Our plants paint flat parts that travel on pallets along a conveyor, and by hand the film varies from shift to shift. We want a reciprocating spray painting gantry that sweeps one downward gun over them; we run and repair it ourselves.

1. Volume: 100 stations a year.
2. Cover parts up to 350 x 350 mm. The gun moves at 500 mm/s in plan, at full speed over the whole part, and at 250 mm/s in height.
3. Painted faces lie 790 to 860 mm above the floor. The nozzle stays 200 mm above them, within 2 mm across a part.
4. Carry 3 kg at the gun.
5. Stand on one side of the line only; loaders work on the other. The conveyor bed is 450 mm wide, centred under the painted area and below 780 mm. It has no legs for 1,200 mm along the line, and 500 mm free beneath.
6. Stay within 1,000 mm along the line, 1,000 mm across it and 1,700 mm high, and weigh less than 180 kg. The floor is concrete and may be drilled.
7. Work two shifts a day in the mist of water-based paint. The booth is ventilated and isn't an explosion zone. Guides and drives must stay free of paint.
8. Supplies are 220 V, through a control cabinet outside the booth that we order separately, paint at 0.2 MPa and air at 0.3 MPa, in 6 mm hoses.
9. Start, stop, gun test and an emergency stop are within reach at the station. The head mustn't drop when power fails.
10. Our fitters change any axis motor at the line with hand tools, while the axis stays mounted.
11. The maker is a machine shop that mills, turns, welds and works sheet. Its mills can't take a standing frame of this height.

# The design

**What the line asks of the machine**

1. *Strokes.* A 350 mm part and 25 mm of run-out at each side give 400 mm in both plan directions. To reach 500 mm/s within the run-out takes 0.5² / (2 x 0.025) = 5 m/s². Nozzle heights of 990 to 1,060 mm are needed; a 100 mm stroke from 979 to 1,079 covers them.

2. *Loads.* I allow 30 kg for the moving bridge with its 3 kg payload, 12 kg for what travels along it, and 6 kg for what rises and falls. Stiffness and stopping will size this machine, not strength.

**Standing on one side of the line**

3. *Two cantilever arms.* A portal over the conveyor would be stiffer, but its far legs stand where the loaders work. A single arm beside the part would carry the head up to 525 mm off its own line, and 120 N there twists it with 63 N m. Two arms, with slide modules 650 mm apart, hold the bridge at both ends. The bridge, whose feet stand out 60 mm behind it, reaches 655 + 60 - 33 - 450 = 232 mm past the bed, where it could crush a loader. An interlocked screen must hang from the arms' ends, since nothing may stand on that side, and stay locked until the bridge, which coasts without torque, is at rest. It keeps all drives off while open, so pallets are loaded clear of the bridge or with it at rest.

4. *Steel tube.* Arms are 120 x 50 x 6 mm and columns 120 x 80 x 6 mm, in S235, mitred and welded. With 200 N on one arm, 655 mm behind the column, the arm bends 200 x 655³ / (3 x 210,000 x 720,000) = 0.12 mm. The column's lean adds about 0.2 mm.

5. *A low base with anchors.* The base is 230 mm deep and 120 mm high, so it fits under the conveyor. The centre of mass lies behind it, so the station can't stand loose. I estimate 310 N m of tipping, reversals included; over 120 mm to the rear edge, the two front M12 anchors hold about 1.3 kN each. A stop at the limit jolts them harder, and that is to be tested. There the Y motors' 2 x 2,100 N slow the bridge and its screws, 30 + 2 x 23 = 76 kg, at 55 m/s², and the 30 kg bridge, 1.25 m up, adds 1,650 x 1.25 / (2 x 0.12) = 8,600 N to each. So, with a little over for the loaders' screen, each must hold 10 kN. Four M12 x 160 rods of grade 8.8 therefore come with the station, to be bonded 110 mm deep. There 10 kN loads the bond with 10,000 / (π x 12 x 110) = 2.4 N/mm², and the resin must be rated for at least 5 N/mm² in cracked concrete. The slab must be sound C20/25 concrete or better and at least 140 mm thick, which is to be checked before drilling; a poorer one needs other anchors. Lugs beside the base let the anchors be drilled and tightened from above.

6. *One plane for both modules.* Welding distorts the arms, so each carries three pads, milled together from 8 to 6 mm after welding. That cut goes to a jobbing shop with a gantry mill.

**Moving 400 mm in a closed slide**

7. *Screw, not belt.* A 3,000 rpm motor on a screw of 10 mm lead gives exactly 500 mm/s. A belt pulley of 32 mm would need only 300 rpm, and so a reducer. The 16 mm screw lies between two 15 mm rails, and its motor sits ahead of them in the same body.

8. *A 400 W motor, for stopping.* Rated thrust is 2π x 1.27 x 0.9 / 0.01 = 718 N, taken as 700 N. Accelerating the bridge takes only 150 N, shared by two modules, besides spinning the screws. Stopping asks more. Screw and rotor act like 23 kg, and with the head at one end a Y side carries 19 kg of the bridge, so it stops 42 kg. At 2,100 N peak that takes 2.5 mm, plus 1 mm for a 2 ms delay. The buffers stand 5 mm beyond the limit sensor. If torque is lost, 0.5 x 42 x 0.5² = 5.3 J meets two buffers good for 6 J.

9. *Two Y motors, no cross shaft.* A shaft would have to span 650 mm through the mist. The controller keeps the two in step, and must stop both if either fails.

10. *Bearings.* A matched pair of 7001 angular contact bearings takes the thrust at the motor end. A 6000 bearing floats at the other, so the screw can grow as it warms.

11. *Bands against paint.* Bellows would use up length when folded and collect dried paint. Instead a fixed lid covers the middle, and a 14.5 mm band of PTFE-coated aramid closes the 12.5 mm slot on each side. The carriage reaches round the lid, and its acetal rollers dip the bands beneath its pads.

**Hanging the head between the arms**

12. *X module on edge.* Its carriage faces forward, so the Z slide bolts to it through one 10 mm plate. At each end of the stroke the head box passes 13.5 mm inside the Y modules, and at the left end the hoses beside it pass only 6.6 mm away, which leaves no room for a longer X stroke. At the buffers that gap shrinks to 0.6 mm, and as these give, by up to 5 mm, the outermost hose strikes the module. It must be led at least 5 mm further in, and the hoses need a guide against swaying; the model has neither yet.

13. *Twist is the price.* The load hangs ahead of an open channel. With 14 N m at mid-span, the X body alone turns 7,000 x 280 / (26,000 x 16,500) = 4.6 mrad, which lowers a nozzle 197 mm ahead by 0.9 mm. The steel rails reduce this.

14. *Z drive.* A 100 W motor and a 5 mm lead give 250 mm/s and 360 N against 60 N of weight. The screw can run backwards, so the motor has a spring-applied brake, which must hold 60 x 5 / 2π = 48 N mm.

15. *Gun.* A bought gun with a round jet needs no turning joint. It hangs under a manifold that joins three hoses to it.

**Cables and hoses**

16. Cables run inside columns and arms, with a covered hand hole in each, to two sockets in the back of the base. The right chain carries the X cables. The left one carries the Z cables and, behind a divider, the hoses; these enter under the left arm, so none runs inside the frame. Buttons and emergency stop sit on the left column, a small screen on the right.

**Making 100 a year**

- Frame: laser-cut plate and sawn tube, welded, then powder coated with the pads masked.
- Bodies and lids: 6063-T6 extrusions, because their lips and grooves run the full length. Six dies are needed.
- Carriages, bearing housings and joining plates: milled 6061-T6. Motor pilot and bearing seat are bored in one set-up, so motor and screw share an axis.
- Dowel pairs: one round hole, and one slot that takes up the spacing error.
- Trays, brackets and covers: laser-cut sheet, bent where needed.
- Stem, knob, bearing retainers, rollers and Z motor cover: turned.
- Bought: motors, screws, rails, bearings, couplings, sensors, bands, chains and gun; also the four anchor rods with their nuts and washers, which the model leaves out and the parts list must add.

**Assembly**

1. Weld, mill and coat the frame; anchor it. Until the resin has set and the nuts are tight, it hangs in slings under both arms.
2. Fit rails, sensors and the complete screw drive into each Y and X body, then the carriage. On Z the carriage goes in before the drive.
3. Run the carriage to the motor end and tighten the nut's flange there. The nut has 0.5 mm of play in its housing, so it centres on the screw.
4. Screw the chain trays to the arms, since the Y modules will cover their screws. Bolt the Y modules to the pads, parallel within 0.05 mm; plug in the motors, then fit bands and lids.
5. Add the X module, Z slide, head and chains, with their cables and hoses.

To change a Y or X motor, take off the end cap, lid, band clamps and end block, pull the plugs, loosen the coupling through its window, and remove four M5 screws. The fixed bearings stay in their seat, so the screw keeps its place. For X, first unbolt the right chain bracket, which stands in the motor's way. On Z, raise and prop the head, pull the plugs, lift off the motor cover, then swing the lid's lower end out and slide it down.

**Check against the brief**

| Need | Verdict |
|---|---|
| 100 a year | Processes suit it; the six dies are not costed |
| 350 x 350 mm at full speed | Met: 400 x 400 mm strokes, 5 m/s² |
| 500 and 250 mm/s | Met at 3,000 rpm |
| Nozzle height | Met: 979 to 1,079 mm |
| Within 2 mm | To be tested: 0.3 mm from arm and column, up to 0.9 mm from the X body, plus the give of the base's top plate, which may take 0.8 mm at most and has to be worked out first |
| 3 kg | Met in thrust |
| One side, conveyor | Missed until the bridge is screened from the loaders; 33 mm from column to bed |
| Size | Met: 904 x 865 x 1,523 mm, which leaves the loaders' screen 135 mm across the line |
| Under 180 kg | About 155 kg estimated without the loaders' screen and the guard between the columns; to be weighed with both |
| Paint kept out | To be tested |
| Two shifts a day | Not shown: the life of screws, guides, bands, chain cables and hoses has to be worked out from the strokes a year |
| Supplies | Voltage and hoses met: 220 V motors, 6 mm unions. How much of the 0.3 MPa reaches the air cap has to be worked out and measured |
| Controls at the station | Met on the column side, 890 to 1,048 mm up. Missed for the loaders: the emergency stop lies 523 mm beyond their edge of the bed, so their screen needs one too |
| Head holds without power | To be tested with the chosen brake |
| Motor change | Met; the X motor also needs the right chain bracket off |

Weak spots: the band rollers run near their limit of pressure times speed, and are wear parts. The 4 N m coupling has little over the 3.8 N m peak, and Z's 1 N m one little over 0.96 N m; before release their maker must confirm both for hard stops, or stronger ones be chosen. Motors and sensors have no explosion rating, so solvent paint would need others.

**People within the bridge's reach**

Loaders can't yet work safely on their side. It has to be worked out how far the screen must reach down and round the arms' ends, so that pallets pass but no hand gets to the bridge or the head. Its hinges, lock and cable, and its pull on the anchors, follow from that. The model that follows doesn't have the screen, and this holds up its release: no station runs before it is in place.

The column side is open too. Through the 550 mm gap between the columns, whoever uses the buttons can reach the head box, which comes within 26 mm of the columns' backs. A guard there isn't in the model yet either, and is needed just as much.

design.py (build123d, millimetres) builds the pieces and their assembly, and ends with product, the parts list, where each made piece names the folder of its shop programs. Part 1 of 4:

FILE: design.py
"""Reciprocating spray painting gantry: two Y slide modules on cantilever arms carry an X module, a Z slide and a spray gun.

The pallet conveyor and the control cabinet are separate equipment.
"""
import math
from collections import namedtuple
from functools import cache

from build123d import *


SIDES = (-1, 1)
UP, DOWN, LEFT, RIGHT, FRONT, BACK = (0, 0, 1), (0, 0, -1), (-1, 0, 0), (1, 0, 0), (0, -1, 0), (0, 1, 0)
PITCH = {3: 0.5, 4: 0.7, 5: 0.8, 6: 1, 12: 1.75}  # ISO 261 coarse threads
CLEAR = {3: 3.4, 4: 4.5, 5: 5.5, 6: 6.6}  # ISO 273 medium clearance holes
SINK = {3: 6.7, 4: 9, 5: 11.2, 6: 13.4}  # ISO 10642 heads
LEAD_IN, BORE_LEAD_IN, SEAT_LEAD_IN = 0.3, 0.5, 0.4  # chamfers of reamed holes, of bores and shaft ends, of thrust bearing seats
SAW_GAP = 0.4  # at each end of a sawn profile that lies between two fixed faces

# ---- Frame
BASE_W, BASE_D, BASE_H = 790, 230, 120
BASE_FLOOR, BASE_TOP, BASE_WALL, BASE_BEND = 15, 10, 5, 6
DOOR_W, DOOR_H, DOOR_T, DOOR_PITCH, DOOR_Z = 155, 88, 3, 158, 64
DOOR_OPENING = (124, 62)
ANCHOR_X, ANCHOR_Y, ANCHOR_LUG = 418, (110, 205), (438, 88)  # four M12 floor anchors; their lugs' outer and front edges
SOCKET_X, SOCKET_Z, SOCKET_CUT, SOCKET_SCREWS = 330, 62, (60, 35), (83, 32)  # size 10 B multi-pole housing
EARTH_X = 170
COLUMN_X, COLUMN_W, COLUMN_D, ARM_H, TOP = 335, 120, 80, 50, 1100
TUBE_WALL = 6
TUBE_R = 9  # the corner of EN 10210 hollow sections
COLUMN_WAY = (84, 48)  # for the cables, in the base under each column
HATCH, HATCH_COVER, HATCH_SCREWS, HATCH_T, HATCH_Z, HATCH_Y = (70, 110), (98, 136), (84, 122), 2, 975, 690  # hand holes
SEAT_PAD, SEAT_PAD_T, SEAT_PAD_STOCK = (100, 50), 6, 8  # three on each arm carry a Y module
ARM_END, ARM_CAP_T = 847, 3
ARM_OUTLET_Y, ARM_OUTLET_Z, ARM_OUTLET_D = 815, 1075, 28
UNION_X, UNION_Y, UNION_PITCH, UNION_PLATE = -425, 805, 24, ((-440, -345), 74)  # the hoses' inlet, in the open under the left arm
BUTTON_Z, GUARD_D, GUARD_H, GUARD_FLOOR, LENS_D = (1048, 993, 938), 50, 10, 4, 28
BUTTON_HOLE, STOP_Z = 22.5, 890  # IEC 60947-5-1 mounting hole; the emergency stop on the left column's outer side
COVER_W, COVER_D, COVER_T, COVER_Z = 104, 10, 1.5, (125, 1095)
COVER_SCREW_X, COVER_SCREW_Z = 38, (160, 575, 990)
SCREEN_W, SCREEN_H, SCREEN_T, SCREEN_Z = 76, 62, 5, 1052
SCREEN_CUT, SCREEN_SCREWS = (54, 44), (66, 52)
SHEET_T, BRACKET_T, BRACKET_BEND = 3, 5, 6  # the Y trays; the X tray and the chain brackets
TRAY_EDGE, TRAY_END = 452, 830
TRAY_INNER, TRAY_SLOT, TRAY_SCREWS = 20, (18, 47), [(40, y) for y in (110, 280, 500, 670)]  # measured as in a Y module

# ---- Long slide modules. In a module x runs across, y from the motor end to the tail, z up from its back.
Module = namedtuple("Module", "name length width height lid rail")  # lid, rail: from the middle to the lid's edge and to each rail
Y_MODULE = Module("Y", 705, 135, 73, 49, 44)
X_MODULE = Module("X", 780, 114, 70.5, 40, 35)
STROKE, STROKE_START, LEAD = 400, 190, 10  # the carriage's middle at the motor end of its stroke
OVERRUN, LIMIT_TRIP = 6, 1  # from each end of a stroke to the buffers, and to where the limit sensor trips
BUFFER_D, BUFFER_L, BUFFER_AT = 12, 11, (32, 40)
FLOOR, SHOULDER, WALL_TOP, SLOT, LIP = 7, 9, 59.5, 12.5, 2  # the walls' lips and the lid's edges overlap the sealing bands
GROOVE_W, GROOVE_FLOOR = 7, 2.5  # way for the sensor cable
AXIS_Z = 37.5
LID_T, LID_SEAT, LID_EDGE, LID_DOME, LID_SCREW_X = 2, 68.5, 57.5, 120, 20
CAP_T, END_T, CAP_SCREW = 4, 10, (32, 24)
RAIL_W, RAIL_H, RAIL_START, RAIL_L, RAIL_PITCH, RAIL_HOLES = 15, 12.5, 120, 540, 60, 9  # size 15 profile rail
BLOCK_W, BLOCK_L, BLOCK_H, BLOCK_SCREWS, BLOCK_Y = 34, 56.8, 24, (26, 26), 30
CARRIAGE_L, CARRIAGE_Z, TABLE_Z, WING_Z, PAD_Z, SHELF_Z = 120, FLOOR + BLOCK_H, 61, 56.3, 75, 36
TUNNEL_W, TUNNEL_Z = 36, 56.5
PAD_IN, PAD_W, PAD_L, PAD_FOOT, PAD_SCREW_Y, NOTCH_W, WING_W = 1.5, 10, 61, 49, 26, 8.6, 6.5
BAND_T, BAND_Z, BAND_LAP, BAND_PLAY = 0.4, 57, 1, 0.5
BAND_CLAMP, BAND_CLAMP_T = (11, 9), 1.5  # on each end of a band
ROLLER_D, ROLLER_L, ROLLER_AXLE, ROLLERS = 8, 11.5, 4, ((35, 51.5), (56, 53))  # band rollers, along and high
MOTOR_W, MOTOR_L, MOTOR_PILOT, MOTOR_PCD = 60, 85, 50, 70  # 400 W servo flange
MOTOR_Y, SEAT_WALL, SEAT_TOP, NOSE_W, NOSE_TOP, NOSE_END = 100, 13, 66.5, 35, 55.5, 175  # motor seat
SEAT_W, SEAT_WINDOW = 78, (24, 118, 144)
Bores = namedtuple("Bores", "pilot room thread seat shoulder")  # each a diameter and the y at which it ends
RETAINER_PITCH, THREAD_RUN_OUT = 1, 1.6
SEAT_BORES = Bores((MOTOR_PILOT, 103.5), (31, 146), (30, 155), (28, 172), (23, NOSE_END))  # for two 7001 bearings
FLANGE_GAP = 0.5  # the nut housing stands proud of the carriage, so the nut's flange seats on the housing alone
HOUSING_Y, NUT_D, NUT_PCD = (0, CARRIAGE_L / 2 + FLANGE_GAP), 28, 38  # flanged nut 16 x 10 with four holes
NUT_PLAY = 0.5  # a ball nut centres itself on its screw: its flange is tightened with the carriage at the motor end
TAIL_Y, TAIL_END, TAIL_BORE, TAIL_GAP = 680, 691, 26, 51  # seat for a 6000 bearing; the nut's flange runs into the gap before it
SENSOR_X, FLAG_Y, FLAG_W, FLAG_L, FLAG_T, HOME_Y = 11, 20, 9, 30, 5, 235  # the guide blocks pass outside the sensors' range
SENSOR_W, SENSOR_L, SENSOR_H, SENSOR_SCREW, SPLITTER_AT = 8, 23, 5.5, 10, (10.8, 330)
SENSOR_GAP = 0.7  # to the flag; the sensors switch surely within 1.2
PLUG_AT, TRUNK_Y, WAY_D, BUSH_RIM = (38.5, 51), 48, 22, 25  # cable ways, wide enough to pass the motor's plugs, and their bushes
MOUNT_X, MOUNT_Y = 24, (170, 390, 610)  # Y module to arm
PORT_D, PORT_X = 12, 26  # plugged grease ports in the X and Z lids

# ---- Z slide, in the same coordinates
Z_L, Z_W, Z_H, Z_FLOOR, Z_WALL, Z_LIP, Z_CAP_T = 306, 64, 52.5, 5, 2.5, 1.5, 2.6
Z_STROKE, Z_STROKE_START, Z_LEAD, Z_AXIS = 100, 85, 5, 34.5  # the carriage's upper end at the top of its stroke
Z_OVERRUN, Z_BUFFER_D, Z_BUFFER_L, Z_BUFFER_AT = 3, 8, 7, ((-10.5, 25), (0, 23))  # each takes 0.8 J in 3 mm; Z carries 0.5 J
Z_HEAD_L, Z_HEAD_H, Z_LID_W, Z_LID_SEAT, Z_LID_EDGE = 30, 64, 38, 50.5, 48.9
Z_COVER_D, Z_COVER_H, Z_COVER_WALL = 47, 86, 1.5
Z_COVER_SLOT = (17, 78)  # in its back and open at the foot, for the motor's sockets: width, top
Z_SPIGOT_D, Z_COVER_IN = 54, 7  # the cover's foot, sunk in the motor seat
Z_MOTOR_W, Z_MOTOR_L, Z_MOTOR_Y, Z_MOTOR_PILOT, Z_MOTOR_PCD = 40, 100, 17, 30, 46  # 100 W servo flange
Z_NOSE_W, Z_NOSE_END, Z_WINDOW = 30, 75, (17, 33, 50)
Z_BORES = Bores((Z_MOTOR_PILOT, 20), (25, 50), (24, 59), (22, 72), (18, Z_NOSE_END))  # for two 71900 bearings
Z_RAIL_H, Z_RAIL_START, Z_RAIL_L, Z_RAIL_PITCH, Z_RAIL_HOLES = 10, 80, 196, 40, 5  # size 15 miniature rail
Z_BLOCK_W, Z_BLOCK_L, Z_BLOCK_H, Z_BLOCK_SCREWS, Z_BLOCK_Y = 32, 42, 16, (25, 20), (21.5, 64.5)
Z_CARRIAGE_L, Z_CARRIAGE_W, Z_TABLE, Z_PAD, Z_PAD_W, Z_PAD_L, Z_SKIRT_X = 88, 54, 48.3, 56, 7, 68, 17
Z_GUIDES, Z_GUIDE_R, Z_BAND_WAY = ((17, 51.3), (43, 38.3)), 10, 4  # the bands' groove under each pad: its arcs' centres, its width
Z_WING_L, Z_WING_Z, Z_LEDGE = 8, 37, (14, 16, 3.2)  # wings that hold the bands' ends; their ledges' inner edge, length and corner
Z_NUT_D, Z_NUT_L, Z_NUT_PCD, Z_NUT_SEAT, Z_SCREW_WAY = 24, 21, 32, 22, 14  # nut 12 x 5
Z_TAIL_Y, Z_TAIL_BORES = 293, ((17, 8.5), (13, 11))  # for a 606 bearing
Z_SENSOR_X, Z_HOME_Y, Z_FLAG_Y, Z_SPLITTER_AT, Z_TRUNK_AT = 22.5, 160, 40, (21.5, 64), (22, 39)
Z_WAY_D = 12
Z_PORT_Y = 200  # near the top of the stroke the nut's nipple lies under this grease port, and the head plate is clear of it

# ---- How the modules stand, and the pieces between them
Y_X, Y_FRONT, Y_POSE = 325, 145, 460
X_POSE, Z_POSE, Z_TOP = 470, 135, 1437
ADAPTER_W, ADAPTER_T, UPRIGHT_T, UPRIGHT_SCREWS = 124, 10, 15, (90, 95)
PLATE_T, PLATE_W, PLATE_H, PLATE_TAB = 10, 110, 106, (76, -71, 92)
DOWEL_D, DOWEL_L, LONG_DOWEL_L = 4, 12, 16  # ISO 2338 m6
DOWEL_SLOT_L, DOWEL_SLOT_W = DOWEL_D + 1, DOWEL_D + 0.04  # for the second dowel of a pair; the width is milled within 0.02
CHAIN_W, CHAIN_H, CHAIN_END_L, CHAIN_SCREWS, CHAIN_LUG = 50, 28, 36, (30, 26), 3.5
Y_CHAIN_X, Y_CHAIN_ENDS, X_CHAIN_Y, X_CHAIN_ENDS = 421, (778, 558), 572, (-288, -70)  # fixed pin, moving pin
Y_CHAIN_BEND, Y_CHAIN_PITCH, Y_CHAIN_LINKS = 72, 43, 17
X_CHAIN_BEND, X_CHAIN_PITCH, X_CHAIN_LINKS = 48, 33, 20
DIVIDER_T = 1.5  # in each link, between hoses and cables

# ---- Spray head. Its zero lies on the gun's axis, in the underside of the box.
BOX_W, BOX_D, BOX_H, BOX_T, BOX_Z, GUN_AHEAD = 88, 80, 58, 1.5, 1208, 48  # the gun's axis ahead of the head plate
HEAD_PLATE_T, HEAD_SHELF_T, HEAD_SCREW_Y = 8, 10, (24, 64)
STEM_D, STEM_L = 18, 31
STEM_PIN, STEM_PIN_L, STEM_FLAT, STEM_THREAD, STEM_NECK = 14, 18, (6, 6), 12, 9.5  # the flat: from the axis, and its length
KNOB_D, KNOB_H = 18, 22
HOLDER_W, HOLDER_D, HOLDER_H, HOLDER_R = 46, 66, 30, 4
PORTS = ((-13, 11), (0, 17), (13, 11))  # trigger air, paint, atomising air
GUN_D, GUN_L, AIR_CAP_D, AIR_CAP_L, NOZZLE_D, NOZZLE_L, NEEDLE_LIFT = 46, 60, 35, 32, 12, 26, 3

# ---- Sizes that follow
Y_Z, TRAY_Z = TOP + SEAT_PAD_T, TOP + SHEET_T
BRIDGE_Y, BRIDGE_Z = Y_FRONT + Y_POSE, Y_Z + PAD_Z
X_Z = BRIDGE_Z + ADAPTER_T + X_MODULE.width / 2
X_TOP = X_Z + X_MODULE.width / 2
Z_X, Z_BACK = X_MODULE.length / 2 - X_POSE, BRIDGE_Y - PAD_Z - PLATE_T
GUN_Y = Z_BACK - Z_PAD - HEAD_PLATE_T - GUN_AHEAD
HOLDER_Z = -STEM_L - HOLDER_H
Y_CHAIN_Z, X_CHAIN_Z = TRAY_Z + CHAIN_H / 2, X_TOP + BRACKET_T + CHAIN_H / 2
Y_STROKE_ENDS = (STROKE_START - Y_POSE, STROKE_START + STROKE - Y_POSE)
X_STROKE_ENDS = (X_POSE - STROKE_START - STROKE, X_POSE - STROKE_START)
Z_STROKE_ENDS = (Z_POSE - Z_STROKE_START - Z_STROKE, Z_POSE - Z_STROKE_START)
Y_RANGE, X_RANGE, Z_RANGE = [(low - over, high + over)
                             for (low, high), over in ((Y_STROKE_ENDS, OVERRUN), (X_STROKE_ENDS, OVERRUN), (Z_STROKE_ENDS, Z_OVERRUN))]
TAIL_FACE = STROKE_START + STROKE + OVERRUN + CARRIAGE_L / 2 + BUFFER_L
NUT_BORE, Z_NUT_BORE = NUT_D + NUT_PLAY, Z_NUT_D + NUT_PLAY
HOUSING_Z, Z_SKIRT_Z = [floor + SENSOR_H + SENSOR_GAP + FLAG_T for floor in (FLOOR, Z_FLOOR)]
FLAG_REACH = FLAG_L / 2 + LIMIT_TRIP
# Limit, home and limit sensor: the sensing face, and in the long modules the way that its lead points
SENSORS = ((STROKE_START + FLAG_Y - FLAG_REACH, 1), (HOME_Y, 1), (STROKE_START + STROKE + FLAG_Y + FLAG_REACH, -1))
Z_SENSORS = (Z_STROKE_START + Z_FLAG_Y - FLAG_REACH, Z_HOME_Y, Z_STROKE_START + Z_STROKE + Z_FLAG_Y + FLAG_REACH)


# ======== Features

# A pattern of like holes. out: the way that their mouths look; spots: the mouths' middles; head: a counterbore (diameter, depth) or a countersink's diameter.
Holes = namedtuple("Holes", "kind d out spots depth through head pitch", defaults=(True, None, None))


def plain(d, out, spots, depth, through=True, head=None):
    return Holes("drill", d, out, spots, depth, through, head)


def clearance(m, out, spots, depth, counterbore=None):
    return Holes("drill", CLEAR[m], out, spots, depth, True, counterbore)


def countersunk(m, out, spots, depth):
    return Holes("drill", CLEAR[m], out, spots, depth, True, SINK[m])


def tapped(m, out, spots, depth, through=False, pitch=None):
    return Holes("tap", m, out, spots, depth, through, None, pitch or PITCH[m])


def reamed(d, out, spots, depth, through=False):
    return Holes("ream", d, out, spots, depth, through)


def drilled_depth(holes):
    """How deep the drill goes ahead of the tap or reamer in a blind hole."""
    return holes.depth + {"drill": 0, "ream": 0.6, "tap": 2 * (holes.pitch or 0)}[holes.kind]


def core_d(holes):
    """The drill ahead of the tap or reamer."""
    reaming_stock = 0.2 if holes.d <= 13 else 0.25
    return round(holes.d - {"drill": 0, "ream": reaming_stock, "tap": holes.pitch}[holes.kind], 2)


def drill(*patterns):
    """Cuts patterns of holes into the part being built."""
    for holes in patterns:
        cut = dict(align=(Align.CENTER, Align.CENTER, Align.MAX), mode=Mode.SUBTRACT)
        with Locations(*[Plane(spot, z_dir=holes.out) for spot in holes.spots]):
            Cylinder(holes.d / 2, holes.depth, **cut)
            if holes.kind != "drill" and not holes.through:
                Cylinder(core_d(holes) / 2, drilled_depth(holes), **cut)
            if holes.kind == "drill" and not holes.through:
                with Locations((0, 0, -holes.depth)):
                    Cone(0, holes.d / 2, 0.3 * holes.d, **cut)
            if isinstance(holes.head, tuple):
                Cylinder(holes.head[0] / 2, holes.head[1], **cut)
            elif holes.head or holes.kind == "ream":
                mouth = holes.head or holes.d + 2 * LEAD_IN
                Cone(holes.d / 2, mouth / 2, (mouth - holes.d) / 2, **cut)


# One dowel of a pair locates a piece in a round hole. The other clocks it in a slot, which lies along the line between them and takes up their spacing.
DowelSlot = namedtuple("DowelSlot", "out spot along depth through", defaults=(False,))


def slot_plan(slot, margin=0):
    """The outline of a dowel slot at its mouth, facing into the metal."""
    with BuildSketch(Plane(slot.spot, x_dir=slot.along, z_dir=-Vector(slot.out))) as plan:
        SlotOverall(DOWEL_SLOT_L + 2 * margin, DOWEL_SLOT_W + 2 * margin)
    return plan.sketch.face()


def cut_slots(*slots):
    """Cuts dowel slots, with their lead-ins, into the part being built."""
    for slot in slots:
        extrude(slot_plan(slot), amount=slot.depth, mode=Mode.SUBTRACT)
        extrude(slot_plan(slot, LEAD_IN), amount=LEAD_IN, taper=45, mode=Mode.SUBTRACT)


def slab(xs, ys, zs, mode=Mode.ADD):
    """A block between two values on each axis."""
    with Locations((min(xs), min(ys), min(zs))):
        Box(abs(xs[1] - xs[0]), abs(ys[1] - ys[0]), abs(zs[1] - zs[0]), align=(Align.MIN,) * 3, mode=mode)


def barrel(d, start, way, length, mode=Mode.ADD):
    """A cylinder from start along way."""
    with Locations(Plane(start, z_dir=way)):
        Cylinder(d / 2, length, align=(Align.CENTER, Align.CENTER, Align.MIN), mode=mode)


def across(width):
    return -width / 2, width / 2


def corners(sizes, middle=(0, 0)):
    return [(middle[0] + a * sizes[0] / 2, middle[1] + b * sizes[1] / 2) for a in SIDES for b in SIDES]


def on_circle(pcd, angles, middle=(0, 0)):
    return [(middle[0] + pcd / 2 * math.cos(math.radians(a)), middle[1] + pcd / 2 * math.sin(math.radians(a))) for a in angles]


def outline(points):
    """A face through corners (x, y); a third number rounds that corner."""
    runs = []
    for before, corner, after in zip(points[-1:] + points[:-1], points, points[1:] + points[:1]):
        at = Vector(corner[:2])
        if len(corner) == 2:
            runs.append([at])
            continue
        a, b = (Vector(before[:2]) - at).normalized(), (Vector(after[:2]) - at).normalized()
        half = math.acos(a.dot(b)) / 2
        reach, inset = corner[2] / math.tan(half), corner[2] / math.sin(half) - corner[2]
        runs.append([at + a * reach, at + (a + b).normalized() * inset, at + b * reach])
    edges = []
    for run, following in zip(runs, runs[1:] + runs[:1]):
        edges += [Edge.make_three_point_arc(*run)] if len(run) == 3 else []
        edges += [Edge.make_line(run[-1], following[0])] if (run[-1] - following[0]).length > 1e-6 else []
    face = Face(Wire(edges))
    return face if face.normal_at().Z > 0 else -face


def both_sides(half):
    """The right half of an outline and its mirror image."""
    return half + [(-p[0], *p[1:]) for p in reversed(half) if p[0]]


def rounded(xs, ys, r):
    return outline([(xs[0], ys[0], r), (xs[1], ys[0], r), (xs[1], ys[1], r), (xs[0], ys[1], r)])


def rise(face, z0, z1, mode=Mode.ADD):
    """Extrudes a plan (x, y) along z."""
    extrude(face.moved(Location((0, 0, z0))), amount=z1 - z0, dir=UP, mode=mode)


def run(face, y0, y1, mode=Mode.ADD):
    """Extrudes a section (x, z) along y."""
    extrude(face.moved(Plane.XZ.offset(-y0).location), amount=y1 - y0, dir=BACK, mode=mode)


def span(face, x0, x1, mode=Mode.ADD):
    """Extrudes a side view (y, z) along x."""
    extrude(face.moved(Plane.YZ.offset(x0).location), amount=x1 - x0, dir=RIGHT, mode=mode)


def spin(profile, axis=Axis.Z, mode=Mode.ADD):
    """Revolves a half section (radius, along) about z or y."""
    face = outline(profile)
    revolve(face.moved(Plane.XZ.location) if axis == Axis.Z else face, axis=axis, mode=mode)


def stepped(steps, start, bore=0):
    """The half section of a round piece from (diameter, end) steps."""
    points = [(bore / 2, start)]
    for d, end in steps:
        points += [(d / 2, points[-1][1]), (d / 2, end)]
    return points + [(bore / 2, steps[-1][1])]


def folded(points, t, r):
    """The section of bent sheet: points follow its outer face, turning left; r is the inner radius."""
    lines = [(Vector(b) - Vector(a)).normalized() for a, b in zip(points, points[1:])]
    normals = [Vector(-line.Y, line.X) * t for line in lines]
    inner = [Vector(p) + n for p, n in zip(points, [normals[0], *[a + b for a, b in zip(normals, normals[1:])], normals[-1]])]
    bends = range(1, len(points) - 1)
    outside = [(*p, r + t) if k in bends else p for k, p in enumerate(points)]
    return outline(outside + [(p.X, p.Y, r) if k in bends else (p.X, p.Y) for k, p in enumerate(inner)][::-1])


def dip(middle, guides, over, under):
    """The corners of a path that comes in level, runs over the outer guides and under the inner ones at these radii, and leaves level."""
    (low_y, low_z), (high_y, high_z) = guides
    slope = math.atan2(high_z - low_z, high_y - low_y) + math.asin((over + under) / math.hypot(high_y - low_y, high_z - low_z))
    lead = math.tan(slope / 2)
    half = [(high_y - over * lead, high_z + over, over), (low_y + under * lead, low_z - under, under)]
    return [(middle - y, z, r) for y, z, r in half] + [(middle + y, z, r) for y, z, r in half[::-1]]


def strip(ends, middle, guides, r, t):
    """The side view of a strip, t thick, that dips round guides of radius r."""
    sides = [dip(middle, guides, r + over, r + t - over) for over in (0, t)]
    lower, upper = [[(ends[0], side[0][1]), *side, (ends[1], side[0][1])] for side in sides]
    return outline(lower + upper[::-1])


# ======== Frame: base, columns, arms and seat pads are one weldment

BASE_CORNER = BASE_BEND + BASE_WALL
BASE_PLAN = both_sides([(BASE_W / 2, 0), (BASE_W / 2, BASE_D, BASE_CORNER)])
FLOOR_PLAN = both_sides([(BASE_W / 2, 0), (BASE_W / 2, ANCHOR_LUG[1], 8), (*ANCHOR_LUG, 8), (ANCHOR_LUG[0], BASE_D, 8)])
DOOR_X = [k * DOOR_PITCH for k in (-1, 0, 1)]
DOOR_SCREWS = [(s * (DOOR_W / 2 - 7), DOOR_Z) for s in SIDES]
FLOOR_HOLES = [plain(16, UP, [(s * ANCHOR_X, y, BASE_FLOOR) for s in SIDES for y in ANCHOR_Y], BASE_FLOOR)]
WALL_HOLES = [tapped(4, BACK, [(x, BASE_D, z) for s in SIDES for x, z in corners(SOCKET_SCREWS, (s * SOCKET_X, SOCKET_Z))], BASE_WALL, True),
              tapped(5, BACK, [(EARTH_X, BASE_D, SOCKET_Z)], BASE_WALL, True)]
DOOR_HOLES = [countersunk(3, FRONT, [(x, -DOOR_T, z) for x, z in DOOR_SCREWS], DOOR_T)]
FRONT_HOLES = [tapped(3, FRONT, [(middle + x, 0, z) for middle in DOOR_X for x, z in DOOR_SCREWS], BASE_WALL, True)]


def make_base_floor():
    """A lug on each side takes two anchors, which are drilled, set and tightened from above."""
    with BuildPart() as part:
        rise(outline(FLOOR_PLAN), 0, BASE_FLOOR)
        drill(*FLOOR_HOLES)
    return part.part


def make_base_top():
    with BuildPart() as part:
        rise(outline(BASE_PLAN), BASE_H - BASE_TOP, BASE_H)
        for s in SIDES:
            rise(opening(COLUMN_WAY, s * COLUMN_X, COLUMN_D / 2, 10), BASE_H - BASE_TOP, BASE_H, Mode.SUBTRACT)
    return part.part


def opening(size, x, z, r=3):
    return rounded((x - size[0] / 2, x + size[0] / 2), (z - size[1] / 2, z + size[1] / 2), r)


def make_base_wall():
    """Back and sides of the base, bent from one strip."""
    x = BASE_W / 2
    with BuildPart() as part:
        rise(folded([(x, BASE_WALL), (x, BASE_D), (-x, BASE_D), (-x, BASE_WALL)], BASE_WALL, BASE_BEND), BASE_FLOOR, BASE_H - BASE_TOP)
        for s in SIDES:
            run(opening(SOCKET_CUT, s * SOCKET_X, SOCKET_Z), BASE_D - BASE_WALL, BASE_D, Mode.SUBTRACT)
        drill(*WALL_HOLES)
    return part.part


def make_base_front():
    with BuildPart() as part:
        slab(across(BASE_W), (0, BASE_WALL), (BASE_FLOOR, BASE_H - BASE_TOP))
        for x in DOOR_X:
            run(opening(DOOR_OPENING, x, DOOR_Z), 0, BASE_WALL, Mode.SUBTRACT)
        drill(*FRONT_HOLES)
    return part.part


def make_door():
    with BuildPart() as part:
        run(opening((DOOR_W, DOOR_H), 0, DOOR_Z), -DOOR_T, 0)
        drill(*DOOR_HOLES)
    return part.part


def tube_section(xs, ys):
    inside = rounded((xs[0] + TUBE_WALL, xs[1] - TUBE_WALL), (ys[0] + TUBE_WALL, ys[1] - TUBE_WALL), TUBE_R - TUBE_WALL)
    return Face(rounded(xs, ys, TUBE_R).outer_wire(), [inside.outer_wire()])


MITRE = [(0, TOP), (COLUMN_D, TOP - ARM_H)]
COVER_SCREWS = [(s * COVER_SCREW_X, z) for s in SIDES for z in COVER_SCREW_Z]
COLUMN_HATCH_HOLES = tapped(4, BACK, [(x, COLUMN_D, z) for x, z in corners(HATCH_SCREWS, (0, HATCH_Z))], TUBE_WALL, True)
COLUMN_HOLES = {-1: [plain(BUTTON_HOLE, FRONT, [(0, 0, z) for z in BUTTON_Z], TUBE_WALL),
                     plain(BUTTON_HOLE, LEFT, [(-COLUMN_W / 2, COLUMN_D / 2, STOP_Z)], TUBE_WALL), COLUMN_HATCH_HOLES],
                1: [tapped(4, FRONT, [(x, 0, z) for x, z in COVER_SCREWS], TUBE_WALL, True), plain(WAY_D, FRONT, [(0, 0, SCREEN_Z)], TUBE_WALL),
                    COLUMN_HATCH_HOLES]}


def hand_hole(middle):
    return opening(HATCH, 0, middle, 12)


def make_column(side):
    """Through the hand hole in its back the buttons are fastened and wired, and the cables are led round the mitre."""
    with BuildPart() as part:
        rise(tube_section(across(COLUMN_W), (0, COLUMN_D)), BASE_H, TOP)
        span(outline([*MITRE, (COLUMN_D, TOP)]), *across(COLUMN_W), Mode.SUBTRACT)
        run(hand_hole(HATCH_Z), COLUMN_D - TUBE_WALL, COLUMN_D, Mode.SUBTRACT)
        drill(*COLUMN_HOLES[side])
    return part.part


def make_left_column():
    return make_column(-1)


def make_right_column():
    return make_column(1)


HATCH_HOLES = [clearance(4, UP, [(*p, HATCH_T) for p in corners(HATCH_SCREWS)], HATCH_T)]


def make_hatch_cover():
    with BuildPart() as part:
        rise(opening(HATCH_COVER, 0, 0, 6), 0, HATCH_T)
        drill(*HATCH_HOLES)
    return part.part


SEAT_PAD_HOLES = [tapped(6, UP, [(s * MOUNT_X, 0, SEAT_PAD_T) for s in SIDES], SEAT_PAD_T, True)]


def make_seat_pad():
    """Welded on an arm; all six are then milled to one plane, and tapped, in one setting of the frame."""
    with BuildPart() as part:
        rise(opening(SEAT_PAD, 0, 0), 0, SEAT_PAD_T)
        drill(*SEAT_PAD_HOLES)
    return part.part


UNION_PLATE_Z, UNION_YS = TOP - ARM_H - BRACKET_T, [UNION_Y + k * UNION_PITCH for k in (-1, 0, 1)]
UNION_SCREWS = [(UNION_PLATE[0][1] - 15, y) for y in UNION_YS[::2]]
UNION_PLATE_HOLES = [clearance(5, DOWN, [(*p, UNION_PLATE_Z) for p in UNION_SCREWS], BRACKET_T),
                     tapped(12, DOWN, [(UNION_X, y, UNION_PLATE_Z) for y in UNION_YS], BRACKET_T, True, 1)]


def make_union_plate():
    """Paint and air come in here and go straight up into the left chain; no hose enters the frame."""
    with BuildPart() as part:
        rise(rounded(UNION_PLATE[0], [UNION_Y + y for y in across(UNION_PLATE[1])], 4), UNION_PLATE_Z, UNION_PLATE_Z + BRACKET_T)
        drill(*UNION_PLATE_HOLES)
    return part.part


def arm_holes(side):
    x, under = side * (Y_X - COLUMN_X), TOP - ARM_H
    holes = {"under the pads": clearance(6, UP, [(x + s * MOUNT_X, Y_FRONT + y, TOP) for s in SIDES for y in MOUNT_Y], TUBE_WALL),
             "tray": tapped(4, UP, [(x + side * u, Y_FRONT + y, TOP) for u, y in TRAY_SCREWS], TUBE_WALL, True),
             "cable ways": plain(WAY_D, UP, [(x + side * PLUG_AT[0], Y_FRONT + PLUG_AT[1], TOP), (x, Y_FRONT + TRUNK_Y, TOP)], TUBE_WALL),
             "outlet": plain(ARM_OUTLET_D, (side, 0, 0), [(side * COLUMN_W / 2, ARM_OUTLET_Y, ARM_OUTLET_Z)], TUBE_WALL),
             "hatch": tapped(4, DOWN, [(*p, under) for p in corners(HATCH_SCREWS, (0, HATCH_Y))], TUBE_WALL, True)}
    if side < 0:
        holes["union plate"] = tapped(5, DOWN, [(u + COLUMN_X, y, under) for u, y in UNION_SCREWS], TUBE_WALL, True)
    return holes


def make_arm(side):
    """Through the hand hole in its underside the cables are led to the outlet."""
    with BuildPart() as part:
        run(tube_section(across(COLUMN_W), (TOP - ARM_H, TOP)), 0, ARM_END)
        span(outline([*MITRE, (0, TOP - ARM_H)]), *across(COLUMN_W), Mode.SUBTRACT)
        rise(hand_hole(HATCH_Y), TOP - ARM_H, TOP - ARM_H + TUBE_WALL, Mode.SUBTRACT)
        drill(*arm_holes(side).values())
    return part.part


def make_left_arm():
    return make_arm(-1)


def make_right_arm():
    return make_arm(1)


def make_arm_cap():
    """Set in from the tube's faces to leave room for the weld."""
    inset = TUBE_WALL / 2
    with BuildPart() as part:
        run(rounded(across(COLUMN_W - 2 * inset), (TOP - ARM_H + inset, TOP - inset), TUBE_R - inset), ARM_END, ARM_END + ARM_CAP_T)
    return part.part


COVER_HOLES = [clearance(4, FRONT, [(x, -COVER_D, z) for x, z in COVER_SCREWS], COVER_T),
               clearance(3, BACK, [(x, COVER_T - COVER_D, z) for x, z in corners(SCREEN_SCREWS, (0, SCREEN_Z))], COVER_T)]
COVER_RELIEF = 2 * COVER_T + 0.5  # the top flange ends this far inside the side flanges


def make_column_cover():
    """A shallow channel with a top flange; it carries the screen."""
    x, top = COVER_W / 2, COVER_Z[1]
    with BuildPart() as part:
        rise(folded([(-x, 0), (-x, -COVER_D), (x, -COVER_D), (x, 0)], COVER_T, COVER_T), COVER_Z[0], top - COVER_RELIEF)
        span(folded([(0, top), (-COVER_D, top), (-COVER_D, top - 2 * COVER_RELIEF)], COVER_T, COVER_T), *across(COVER_W - 2 * COVER_RELIEF))
        run(opening(SCREEN_CUT, 0, SCREEN_Z), -COVER_D, COVER_T - COVER_D, Mode.SUBTRACT)
        drill(*COVER_HOLES)
    return part.part


GUARD_BORE, GUARD_CUP = BUTTON_HOLE, LENS_D + 2
GUARD_PROFILE = [(GUARD_BORE / 2, 0), (GUARD_D / 2, 0), (GUARD_D / 2, GUARD_H, 3), (GUARD_CUP / 2, GUARD_H), (GUARD_CUP / 2, GUARD_FLOOR),
                 (GUARD_BORE / 2, GUARD_FLOOR)]


def make_button_guard():
    with BuildPart() as part:
        spin(GUARD_PROFILE)
    return part.part


# ======== Long slide modules

def pad_x(m):
    return m.lid + PAD_IN + PAD_W / 2


def flank_x(m):
    """The carriage's side under a pad, where the band runs."""
    return m.lid - BAND_LAP - BAND_PLAY


def band_x(m):
    return m.lid + SLOT / 2


def end_ys(m):
    """The middles of the two end blocks."""
    return CAP_T + END_T / 2, m.length - CAP_T - END_T / 2


def body_section(m, stock=0):
    """The extrusion; stock is left on the rails' shoulders and on the floor, which carries the rails and both bearing housings."""
    out, lip, rail = m.width / 2, m.lid + SLOT, m.rail + RAIL_W / 2
    seat = [(rail - stock, SHOULDER), (rail - stock, FLOOR + stock), (GROOVE_W / 2, FLOOR + stock)]
    if m is Y_MODULE:
        grooves = [p for z in (14, 36) for p in ((out, z, 0.5), (out - 1.5, z, 0.5), (out - 1.5, z + 4, 0.5), (out, z + 4, 0.5))]
        side = [(out - 5, 0, 1), (out, 5, 1), *grooves, (out, WALL_TOP - 3.5, 4), (out - 3, WALL_TOP, 2)]
    else:
        side = [(out, 0, 1.5), (out, WALL_TOP, 1.5)]
    inside = [(lip, WALL_TOP, 0.5), (lip, LID_EDGE, 0.5), (lip + LIP, LID_EDGE, 0.5), (lip + LIP, SHOULDER, 1.5)]
    return outline(both_sides([*side, *inside, *seat, (GROOVE_W / 2, GROOVE_FLOOR, 1)]))


def dome(m):
    """The lid's outer face, from its edge to the middle."""
    if m is X_MODULE:
        return [(m.lid, m.height, 6)]
    turn = math.asin((m.lid - 3) / LID_DOME)
    apex = m.height + LID_DOME * (1 / math.cos(turn) - 1)
    return [(m.lid, apex - m.lid * math.tan(turn), 2), (0, apex, LID_DOME)]


def lid_section(m):
    edge = m.lid - LID_T
    if m is X_MODULE:
        inside = [(edge, LID_SEAT, 4)]
    else:
        inside = [(0, m.height - LID_T, 100), (14, 70.2, 1), (15.5, LID_SEAT, 1), (25, LID_SEAT, 10), (36, 65.6, 40), (edge, 61.2, 1)]
    half = [*inside, (edge, LID_EDGE, 0.5), (m.lid, LID_EDGE, 0.5), *dome(m)]
    return outline(both_sides(half))


def cap_outline(m):
    out = m.width / 2
    if m is Y_MODULE:
        side = [(out - 5, 0, 1), (out, 5, 1), (out, WALL_TOP - 3.5, 4), (out - 3, WALL_TOP, 2), (*dome(m)[0][:2], 10), dome(m)[1]]
        return outline(both_sides([(6, 2, 2), (8, 0, 2), *side]))
    return outline(both_sides([(out, 0, 1.5), (out, WALL_TOP + 1, 4), (m.lid, m.height, 8)]))


def end_block_outline(m):
    rail, wall = m.rail + RAIL_W / 2, m.lid + SLOT - 0.5
    return outline(both_sides([(rail - 3, FLOOR), (wall, FLOOR + 10), (wall, BAND_Z), (m.lid - 5, BAND_Z, 5), (25, LID_SEAT)]))


def end_notch():
    return rounded(across(END_NOTCH[0]), (END_NOTCH[1], LID_SEAT + 2 * END_NOTCH_R), END_NOTCH_R)


RAIL_YS = [RAIL_START + (RAIL_L - (RAIL_HOLES - 1) * RAIL_PITCH) / 2 + k * RAIL_PITCH for k in range(RAIL_HOLES)]
SEAT_SCREWS, SEAT_DOWELS = corners((22, 52), (0, 138)), [(s * 11, 138) for s in SIDES]
TAIL_SCREWS, TAIL_DOWELS = [(s * BUFFER_AT[0], TAIL_FACE + 6) for s in SIDES], [(s * 20, (TAIL_Y + TAIL_END) / 2) for s in SIDES]
END_SCREW_X, END_NOTCH, END_NOTCH_R = 8, (33, 17), 4.2  # the notch: width, floor
BRIDGE_SCREWS = [(z, X_MODULE.length / 2 - x) for s in SIDES for x, z in corners(UPRIGHT_SCREWS, (s * Y_X, 0))]


def body_holes(m):
    sensors = [(SENSOR_X, y + way * SENSOR_SCREW) for y, way in SENSORS] + [SPLITTER_AT]
    holes = {"rails": tapped(4, UP, [(s * m.rail, y, FLOOR) for s in SIDES for y in RAIL_YS], FLOOR, True),
             "seats": countersunk(5, DOWN, [(*p, 0) for p in SEAT_SCREWS + TAIL_SCREWS], FLOOR),
             "dowels": reamed(4, UP, [(*p, FLOOR) for p in SEAT_DOWELS + TAIL_DOWELS], FLOOR, True),
             "sensors": tapped(3, UP, [(*p, FLOOR) for p in sensors], FLOOR, True),
             "motor cables": plain(WAY_D, UP, [(s * PLUG_AT[0], PLUG_AT[1], SHOULDER) for s in (SIDES if m is Y_MODULE else (1,))], SHOULDER),
             "sensor cable": plain(WAY_D, UP, [(0, TRUNK_Y, FLOOR)], FLOOR),
             "end blocks": tapped(4, UP, [(s * END_SCREW_X, y, FLOOR) for s in SIDES for y in end_ys(m)], FLOOR, True)}
    if m is Y_MODULE:
        holes["mounting"] = clearance(6, UP, [(s * MOUNT_X, y, FLOOR) for s in SIDES for y in MOUNT_Y], FLOOR, (11, 2.5))
    else:
        holes["mounting"] = tapped(6, UP, [(*p, SHOULDER) for p in BRIDGE_SCREWS], SHOULDER, True)
    return holes


def make_body(m):
    with BuildPart() as part:
        run(body_section(m), CAP_T, m.length - CAP_T)
        drill(*body_holes(m).values())
    return part.part


def lid_holes(m):
    spot_face = m.height - LID_SEAT - LID_T
    ports = [plain(PORT_D, UP, [(s * PORT_X, X_POSE, m.height) for s in SIDES], LID_T)] if m is X_MODULE else []  # a Y lid slides out instead
    return [clearance(3, UP, [(s * LID_SCREW_X, y, m.height) for s in SIDES for y in end_ys(m)], m.height - LID_SEAT,
                      (6.5, spot_face) if spot_face else None), *ports]


def make_lid(m):
    with BuildPart() as part:
        run(lid_section(m), CAP_T + SAW_GAP, m.length - CAP_T - SAW_GAP)
        drill(*lid_holes(m))
    return part.part


CAP_HOLES = [countersunk(4, FRONT, [(s * CAP_SCREW[0], 0, CAP_SCREW[1]) for s in SIDES], CAP_T)]


def make_end_cap(m):
    with BuildPart() as part:
        run(cap_outline(m), 0, CAP_T)
        drill(*CAP_HOLES)
    return part.part


def end_block_holes(m):
    y = end_ys(m)[0]
    return [tapped(4, FRONT, [(s * CAP_SCREW[0], CAP_T, CAP_SCREW[1]) for s in SIDES], END_T, True),
            clearance(4, DOWN, [(s * END_SCREW_X, y, FLOOR) for s in SIDES], END_NOTCH[1] - FLOOR),
            tapped(3, UP, [(s * LID_SCREW_X, y, LID_SEAT) for s in SIDES], 7),
            tapped(3, UP, [(s * band_x(m), y, BAND_Z) for s in SIDES], 7)]


def make_end_block(m):
    """Carries the lid, the end cap and the ends of the sealing bands. Its screws are reached from above, so the motor comes out with the module in place."""
    with BuildPart() as part:
        run(end_block_outline(m), CAP_T, CAP_T + END_T)
        run(end_notch(), CAP_T, CAP_T + END_T, Mode.SUBTRACT)
        drill(*end_block_holes(m))
    return part.part


HOUSING_SCREWS, HOUSING_DOWELS = corners((27, 32), (0, 23)), [(s * 13.5, 23) for s in SIDES]
CARRIAGE_SLOT = DowelSlot(UP, (*HOUSING_DOWELS[1], TABLE_Z), RIGHT, TABLE_Z - TUNNEL_Z, True)


def block_screws(m):
    return [p for s in SIDES for e in SIDES for p in corners(BLOCK_SCREWS, (s * m.rail, e * BLOCK_Y))]


def roller_spots(m, side):
    return [(side * flank_x(m), e * y, z) for y, z in ROLLERS for e in SIDES]


def carriage_holes(m):
    return {"inner block screws": clearance(4, UP, [(x, y, TABLE_Z) for x, y in block_screws(m) if abs(x) < m.rail], TABLE_Z - CARRIAGE_Z),
            "outer block screws": clearance(4, DOWN, [(x, y, CARRIAGE_Z) for x, y in block_screws(m) if abs(x) > m.rail], SHELF_Z - CARRIAGE_Z),
            "nut housing": clearance(4, UP, [(*p, TABLE_Z) for p in HOUSING_SCREWS], TABLE_Z - TUNNEL_Z),
            "housing dowel": reamed(4, UP, [(*HOUSING_DOWELS[0], TABLE_Z)], TABLE_Z - TUNNEL_Z, True),
            "pads": tapped(5, UP, [(*p, PAD_Z) for p in corners((2 * pad_x(m), 2 * PAD_SCREW_Y))], 10),
            "dowels": reamed(4, UP, [(s * pad_x(m), 0, PAD_Z) for s in SIDES], 6),
            "left rollers": tapped(3, LEFT, roller_spots(m, -1), 6.5),
            "right rollers": tapped(3, RIGHT, roller_spots(m, 1), 6.5)}


def notch_spots(m):
    """The outer block screws that lie under a pad; a notch lets them and their key through."""
    return [(x, y) for x, y in block_screws(m) if abs(x) > m.rail and abs(y) < PAD_L / 2]


def make_carriage(m):
    """It passes under the lid and reaches round it with two pads; the sealing bands dip under the pads."""
    inner, outer, wall = m.lid + PAD_IN, m.lid + PAD_IN + PAD_W, flank_x(m)
    section = [(TUNNEL_W / 2, TUNNEL_Z), (TUNNEL_W / 2, CARRIAGE_Z), (outer, CARRIAGE_Z), (outer, SHELF_Z), (wall, SHELF_Z),
               (wall, WING_Z), (inner - WING_W, WING_Z), (inner - WING_W, TABLE_Z)]
    with BuildPart() as part:
        run(outline(both_sides(section)), *across(CARRIAGE_L))
        for s in SIDES:
            slab((s * wall, s * inner), across(PAD_L), (PAD_FOOT, WING_Z))
            slab((s * inner, s * outer), across(PAD_L), (PAD_FOOT, PAD_Z))
        for x, y in notch_spots(m):
            barrel(NOTCH_W, (x, y, PAD_Z), DOWN, PAD_Z - PAD_FOOT, Mode.SUBTRACT)
            slab((x, math.copysign(outer, x)), (y - NOTCH_W / 2, y + NOTCH_W / 2), (PAD_FOOT, PAD_Z), Mode.SUBTRACT)
        drill(*carriage_holes(m).values())
        cut_slots(CARRIAGE_SLOT)
    return part.part


NUT_SCREWS = on_circle(NUT_PCD, (45, 135, 225, 315), (0, AXIS_Z))
FLAG_SCREWS = (-9, 9)
HOUSING_HOLES = [tapped(4, UP, [(*p, TUNNEL_Z) for p in HOUSING_SCREWS], 8.7),
                 tapped(5, BACK, [(x, HOUSING_Y[1], z) for x, z in NUT_SCREWS], 11),
                 tapped(3, DOWN, [(SENSOR_X, FLAG_Y + y, HOUSING_Z) for y in FLAG_SCREWS], 6),
                 reamed(4, UP, [(*p, TUNNEL_Z) for p in HOUSING_DOWELS], 8)]
FLAG_HOLES = [countersunk(3, DOWN, [(0, y, -FLAG_T) for y in FLAG_SCREWS], FLAG_T)]


def lead_in(d, y, z, way, width=BORE_LEAD_IN):
    """The chamfer at the mouth of a bore along y."""
    with Locations(Plane((0, y, z), z_dir=(0, way, 0))):
        Cone(d / 2 + width, d / 2, width, align=(Align.CENTER, Align.CENTER, Align.MIN), mode=Mode.SUBTRACT)


def make_nut_housing():
    with BuildPart() as part:
        slab(across(NOSE_W), HOUSING_Y, (HOUSING_Z, TUNNEL_Z))
        barrel(NUT_BORE, (0, HOUSING_Y[0], AXIS_Z), BACK, HOUSING_Y[1] - HOUSING_Y[0], Mode.SUBTRACT)
        lead_in(NUT_BORE, HOUSING_Y[1], AXIS_Z, -1)
        drill(*HOUSING_HOLES)
    return part.part


def make_sensor_flag():
    with BuildPart() as part:
        rise(rounded(across(FLAG_W), across(FLAG_L), 1), -FLAG_T, 0)
        drill(*FLAG_HOLES)
    return part.part


def bore_seat(bores, start, z):
    """Motor pilot, room for the coupling, thread for the retainer, bearing seat and shoulder, all on one axis."""
    relief = (bores.thread[0] - RETAINER_PITCH, bores.thread[1] + THREAD_RUN_OUT)
    for d, end in (*bores, relief):
        barrel(d, (0, start, z), BACK, end - start, Mode.SUBTRACT)
    lead_in(bores.pilot[0], start, z, 1)
    lead_in(bores.seat[0], relief[1], z, 1, SEAT_LEAD_IN)


MOTOR_SCREWS = on_circle(MOTOR_PCD, (45, 135, 225, 315), (0, AXIS_Z))
SEAT_PLAN = both_sides([(MOTOR_W / 2, MOTOR_Y), (MOTOR_W / 2, MOTOR_Y + SEAT_WALL)])
SEAT_NECK_PLAN = both_sides([(SEAT_W / 2, MOTOR_Y), (SEAT_W / 2, MOTOR_Y + SEAT_WALL), (NOSE_W / 2, MOTOR_Y + SEAT_WALL, 8.5),
                             (NOSE_W / 2, NOSE_END, 1)])
SEAT_HOLES = {"body": tapped(5, DOWN, [(*p, FLOOR) for p in SEAT_SCREWS], 10.5),
              "dowel": reamed(4, DOWN, [(*SEAT_DOWELS[0], FLOOR)], 6.5),
              "motor": tapped(5, FRONT, [(x, MOTOR_Y, z) for x, z in MOTOR_SCREWS], 9.5),
              "buffers": tapped(3, BACK, [(s * BUFFER_AT[0], MOTOR_Y + SEAT_WALL, BUFFER_AT[1]) for s in SIDES], 6)}

SEAT_SLOT = DowelSlot(DOWN, (*SEAT_DOWELS[1], FLOOR), RIGHT, SEAT_HOLES["dowel"].depth)


def window_plan(window):
    return rounded(across(window[0]), window[1:], 4.2)


def make_motor_seat():
    with BuildPart() as part:
        rise(outline(SEAT_NECK_PLAN), FLOOR, NOSE_TOP)
        rise(outline(SEAT_PLAN), NOSE_TOP, SEAT_TOP)
        bore_seat(SEAT_BORES, MOTOR_Y, AXIS_Z)
        rise(window_plan(SEAT_WINDOW), AXIS_Z, NOSE_TOP, Mode.SUBTRACT)  # for the coupling's clamp screws
        drill(*SEAT_HOLES.values())
        cut_slots(SEAT_SLOT)
    return part.part


RETAINER_L, RETAINER_NOSE, RETAINER_PINS = 6.5, 1.5, (1.5, 3)  # holes for a pin spanner: diameter, depth


def retainer_profile(bores):
    """Along z from its outer face; the nose bears on the outer ring only."""
    r, bore, nose, end = bores.thread[0] / 2, bores.shoulder[0] / 2 - 0.5, bores.seat[0] / 2 - 0.25, RETAINER_L - RETAINER_NOSE
    return [(bore, 0), (r - 0.6, 0), (r, 0.6), (r, end - 0.6), (r - 0.6, end), (nose, end), (nose, RETAINER_L), (bore, RETAINER_L)]


def retainer_holes(bores):
    pcd = (bores.thread[0] + bores.shoulder[0]) / 2 - 1
    return [plain(RETAINER_PINS[0], DOWN, [(*p, 0) for p in on_circle(pcd, (0, 180))], RETAINER_PINS[1], False)]


def make_retainer(bores):
    with BuildPart() as part:
        spin(retainer_profile(bores))
        drill(*retainer_holes(bores))
    return part.part


TAIL_HOLES = {"body": tapped(5, DOWN, [(*p, FLOOR) for p in TAIL_SCREWS], 10.5),
              "dowel": reamed(4, DOWN, [(*TAIL_DOWELS[0], FLOOR)], 6.5),
              "buffers": tapped(3, FRONT, [(s * BUFFER_AT[0], TAIL_FACE, BUFFER_AT[1]) for s in SIDES], 6)}
TAIL_SLOT = DowelSlot(DOWN, (*TAIL_DOWELS[1], FLOOR), RIGHT, TAIL_HOLES["dowel"].depth)


def tail_outline():
    return rounded(across(SEAT_W), (FLOOR, NOSE_TOP), 1)


def make_tail_support():
    """The floating bearing slides in its bore as the screw warms. Two cheeks hold the buffers out to the carriage, so the nut strikes nothing."""
    with BuildPart() as part:
        run(tail_outline(), TAIL_FACE, TAIL_END)
        slab(across(TAIL_GAP), (TAIL_FACE, TAIL_Y), (FLOOR, NOSE_TOP), Mode.SUBTRACT)
        barrel(TAIL_BORE, (0, TAIL_Y, AXIS_Z), BACK, TAIL_END - TAIL_Y, Mode.SUBTRACT)
        lead_in(TAIL_BORE, TAIL_Y, AXIS_Z, 1)
        drill(*TAIL_HOLES.values())
        cut_slots(TAIL_SLOT)
    return part.part


ROLLER_BORE = ROLLER_AXLE + 0.1


def make_band_roller():
    with BuildPart() as part:
        spin(stepped([(ROLLER_D, ROLLER_L)], 0, ROLLER_BORE))
    return part.part


BAND_CLAMP_HOLES = [clearance(3, UP, [(0, 0, BAND_CLAMP_T)], BAND_CLAMP_T)]


def make_band_clamp():
    """Presses the end of a sealing band on the end block, so that friction holds its pull, and not the punched hole."""
    with BuildPart() as part:
        rise(opening(BAND_CLAMP, 0, 0, 1), 0, BAND_CLAMP_T)
        drill(*BAND_CLAMP_HOLES)
    return part.part


def make_y_body():
    return make_body(Y_MODULE)


def make_x_body():
    return make_body(X_MODULE)


def make_y_lid():
    return make_lid(Y_MODULE)


def make_x_lid():
    return make_lid(X_MODULE)


def make_y_end_cap():
    return make_end_cap(Y_MODULE)


def make_x_end_cap():
    return make_end_cap(X_MODULE)


def make_y_end_block():
    return make_end_block(Y_MODULE)


def make_x_end_block():
    return make_end_block(X_MODULE)


def make_y_carriage():
    return make_carriage(Y_MODULE)


def make_x_carriage():
    return make_carriage(X_MODULE)


def make_bearing_retainer():
    return make_retainer(SEAT_BORES)


def make_z_bearing_retainer():
    return make_retainer(Z_BORES)


# ======== Z slide

Z_CAP_Y = Z_L - Z_CAP_T
Z_BODY_START, Z_BODY_END = Z_HEAD_L + SAW_GAP, Z_CAP_Y - SAW_GAP
Z_RAIL_YS = [Z_RAIL_START + (Z_RAIL_L - (Z_RAIL_HOLES - 1) * Z_RAIL_PITCH) / 2 + k * Z_RAIL_PITCH for k in range(Z_RAIL_HOLES)]
Z_SEAT_SCREWS, Z_TAIL_SCREWS = corners((18, 28), (0, 52)), [(s * 9, (Z_TAIL_Y + Z_BODY_END) / 2) for s in SIDES]
Z_MOUNT_SCREWS = corners((27, 126), (0, 187))
Z_LID_SCREWS = corners((23, 231), (0, 182.5))
Z_SEAT_DOWELS, Z_TAIL_DOWEL = [(s * 9, 52) for s in SIDES], (0, Z_TAIL_SCREWS[0][1])
Z_RAIL_PINS = [(-RAIL_W / 2 - 2, y) for y in (106, 232)]  # the rail lies against them, and they set the slide plumb on its plate
Z_BAND_X, Z_BAND_W = (Z_CARRIAGE_W - Z_PAD_W) / 2, Z_W / 2 - Z_WALL - Z_LIP - Z_LID_W / 2 + 2 * BAND_LAP
Z_BAND_YS, Z_FLANK_X = (Z_HEAD_L + Z_WING_L / 2, Z_BODY_END - Z_WING_L / 2), Z_LID_W / 2 - BAND_LAP - BAND_PLAY
Z_BODY_HOLES = {"rail": tapped(3, UP, [(0, y, Z_FLOOR) for y in Z_RAIL_YS], Z_FLOOR, True),
                "sensors": tapped(3, UP, [(Z_SENSOR_X, y - SENSOR_SCREW, Z_FLOOR) for y in Z_SENSORS] + [(*Z_SPLITTER_AT, Z_FLOOR)], Z_FLOOR, True),
                "mounting": countersunk(5, UP, [(*p, Z_FLOOR) for p in Z_MOUNT_SCREWS], Z_FLOOR),
                "sensor cable": plain(Z_WAY_D, UP, [(*Z_TRUNK_AT, Z_FLOOR)], Z_FLOOR),
                "motor seat": countersunk(4, DOWN, [(*p, 0) for p in Z_SEAT_SCREWS], Z_FLOOR),
                "tail support": countersunk(4, DOWN, [(*p, 0) for p in Z_TAIL_SCREWS], Z_FLOOR),
                "dowels": reamed(4, DOWN, [(*p, 0) for p in (Z_SEAT_DOWELS[0], Z_TAIL_DOWEL, *Z_RAIL_PINS)], Z_FLOOR, True)}
Z_BODY_SLOT = DowelSlot(DOWN, (*Z_SEAT_DOWELS[1], 0), RIGHT, Z_FLOOR, True)
Z_LID_HOLES = [clearance(3, UP, [(*p, Z_H) for p in Z_LID_SCREWS], Z_H - Z_LID_SEAT),
               plain(PORT_D, UP, [(0, Z_PORT_Y, Z_H)], Z_H - Z_LID_SEAT)]


def z_body_section(stock=0):
    """The extrusion; stock is left on the strip that carries the rail and both bearing housings."""
    out, wall = Z_W / 2, Z_W / 2 - Z_WALL
    groove = [(out, 30, 0.4), (out - 0.9, 30, 0.4), (out - 0.9, 35, 0.4), (out, 35, 0.4)]
    lip = [(wall - Z_LIP, Z_H, 0.5), (wall - Z_LIP, Z_LID_EDGE, 0.5), (wall, Z_LID_EDGE, 0.5)]
    seat = [(Z_NOSE_W / 2, Z_FLOOR), (Z_NOSE_W / 2, Z_FLOOR + stock)] if stock else []
    return outline(both_sides([(out, 0, 1.5), *groove, (out, Z_H, 1.5), *lip, (wall, Z_FLOOR, 0.5), *seat]))


def z_lid_section():
    out = Z_LID_W / 2
    return outline(both_sides([(out - 1.5, Z_LID_SEAT, 0.5), (out - 1.5, Z_LID_EDGE, 0.5), (out, Z_LID_EDGE, 0.5), (out, Z_H, 1.5)]))


def make_z_body():
    with BuildPart() as part:
        run(z_body_section(), Z_BODY_START, Z_BODY_END)
        drill(*Z_BODY_HOLES.values())
        cut_slots(Z_BODY_SLOT)
    return part.part


def make_z_lid():
    with BuildPart() as part:
        run(z_lid_section(), Z_BODY_START, Z_BODY_END)
        drill(*Z_LID_HOLES)
    return part.part


Z_MOTOR_SCREWS = on_circle(Z_MOTOR_PCD, (45, 225), (0, Z_AXIS))
Z_POCKET = (Z_MOTOR_W + 1, 5.5)  # for the motor's flange: width, corner radius
Z_SEAT_HOLES = {"motor": tapped(4, FRONT, [(x, Z_MOTOR_Y, z) for x, z in Z_MOTOR_SCREWS], 8.3),
                "body": tapped(4, DOWN, [(*p, Z_FLOOR) for p in Z_SEAT_SCREWS], 8),
                "lid": tapped(3, UP, [(*p, Z_LID_SEAT) for p in Z_LID_SCREWS if p[1] < Z_NOSE_END], 6.8),
                "dowels": reamed(4, DOWN, [(*p, Z_FLOOR) for p in Z_SEAT_DOWELS], 7.5),
                "bands": tapped(3, UP, [(s * Z_BAND_X, Z_BAND_YS[0], Z_TABLE) for s in SIDES], 7),
                "buffer": tapped(3, BACK, [(Z_BUFFER_AT[0][0], Z_NOSE_END, Z_BUFFER_AT[0][1])], 6),
                "left cover screw": tapped(3, LEFT, [(-Z_W / 2, Z_COVER_IN / 2, Z_AXIS)], 6, True),
                "right cover screw": tapped(3, RIGHT, [(Z_W / 2, Z_COVER_IN / 2, Z_AXIS)], 6, True)}


def z_head_outline():
    return rounded(across(Z_W), (0, Z_HEAD_H), 1.5)


def z_nose_outline():
    return rounded(across(Z_NOSE_W), (Z_FLOOR, Z_LID_SEAT), 1)


def z_wing_outline():
    nose, wing = Z_NOSE_W / 2, Z_CARRIAGE_W / 2
    return outline(both_sides([(nose, Z_FLOOR, 1), (nose, Z_WING_Z, 8.5), (wing, Z_WING_Z, 1), (wing, Z_LID_SEAT, 1)]))


def z_ledges(start):
    """The plans of the two ledges that the bands' ends lie on."""
    inner, length, r = Z_LEDGE
    return [rounded(sorted((s * inner, s * (Z_W / 2 + 2 * r))), (start, start + length), r) for s in SIDES]


def z_pocket_outline():
    return rounded(across(Z_POCKET[0]), (Z_AXIS - Z_POCKET[0] / 2, Z_AXIS + Z_POCKET[0] / 2), Z_POCKET[1])
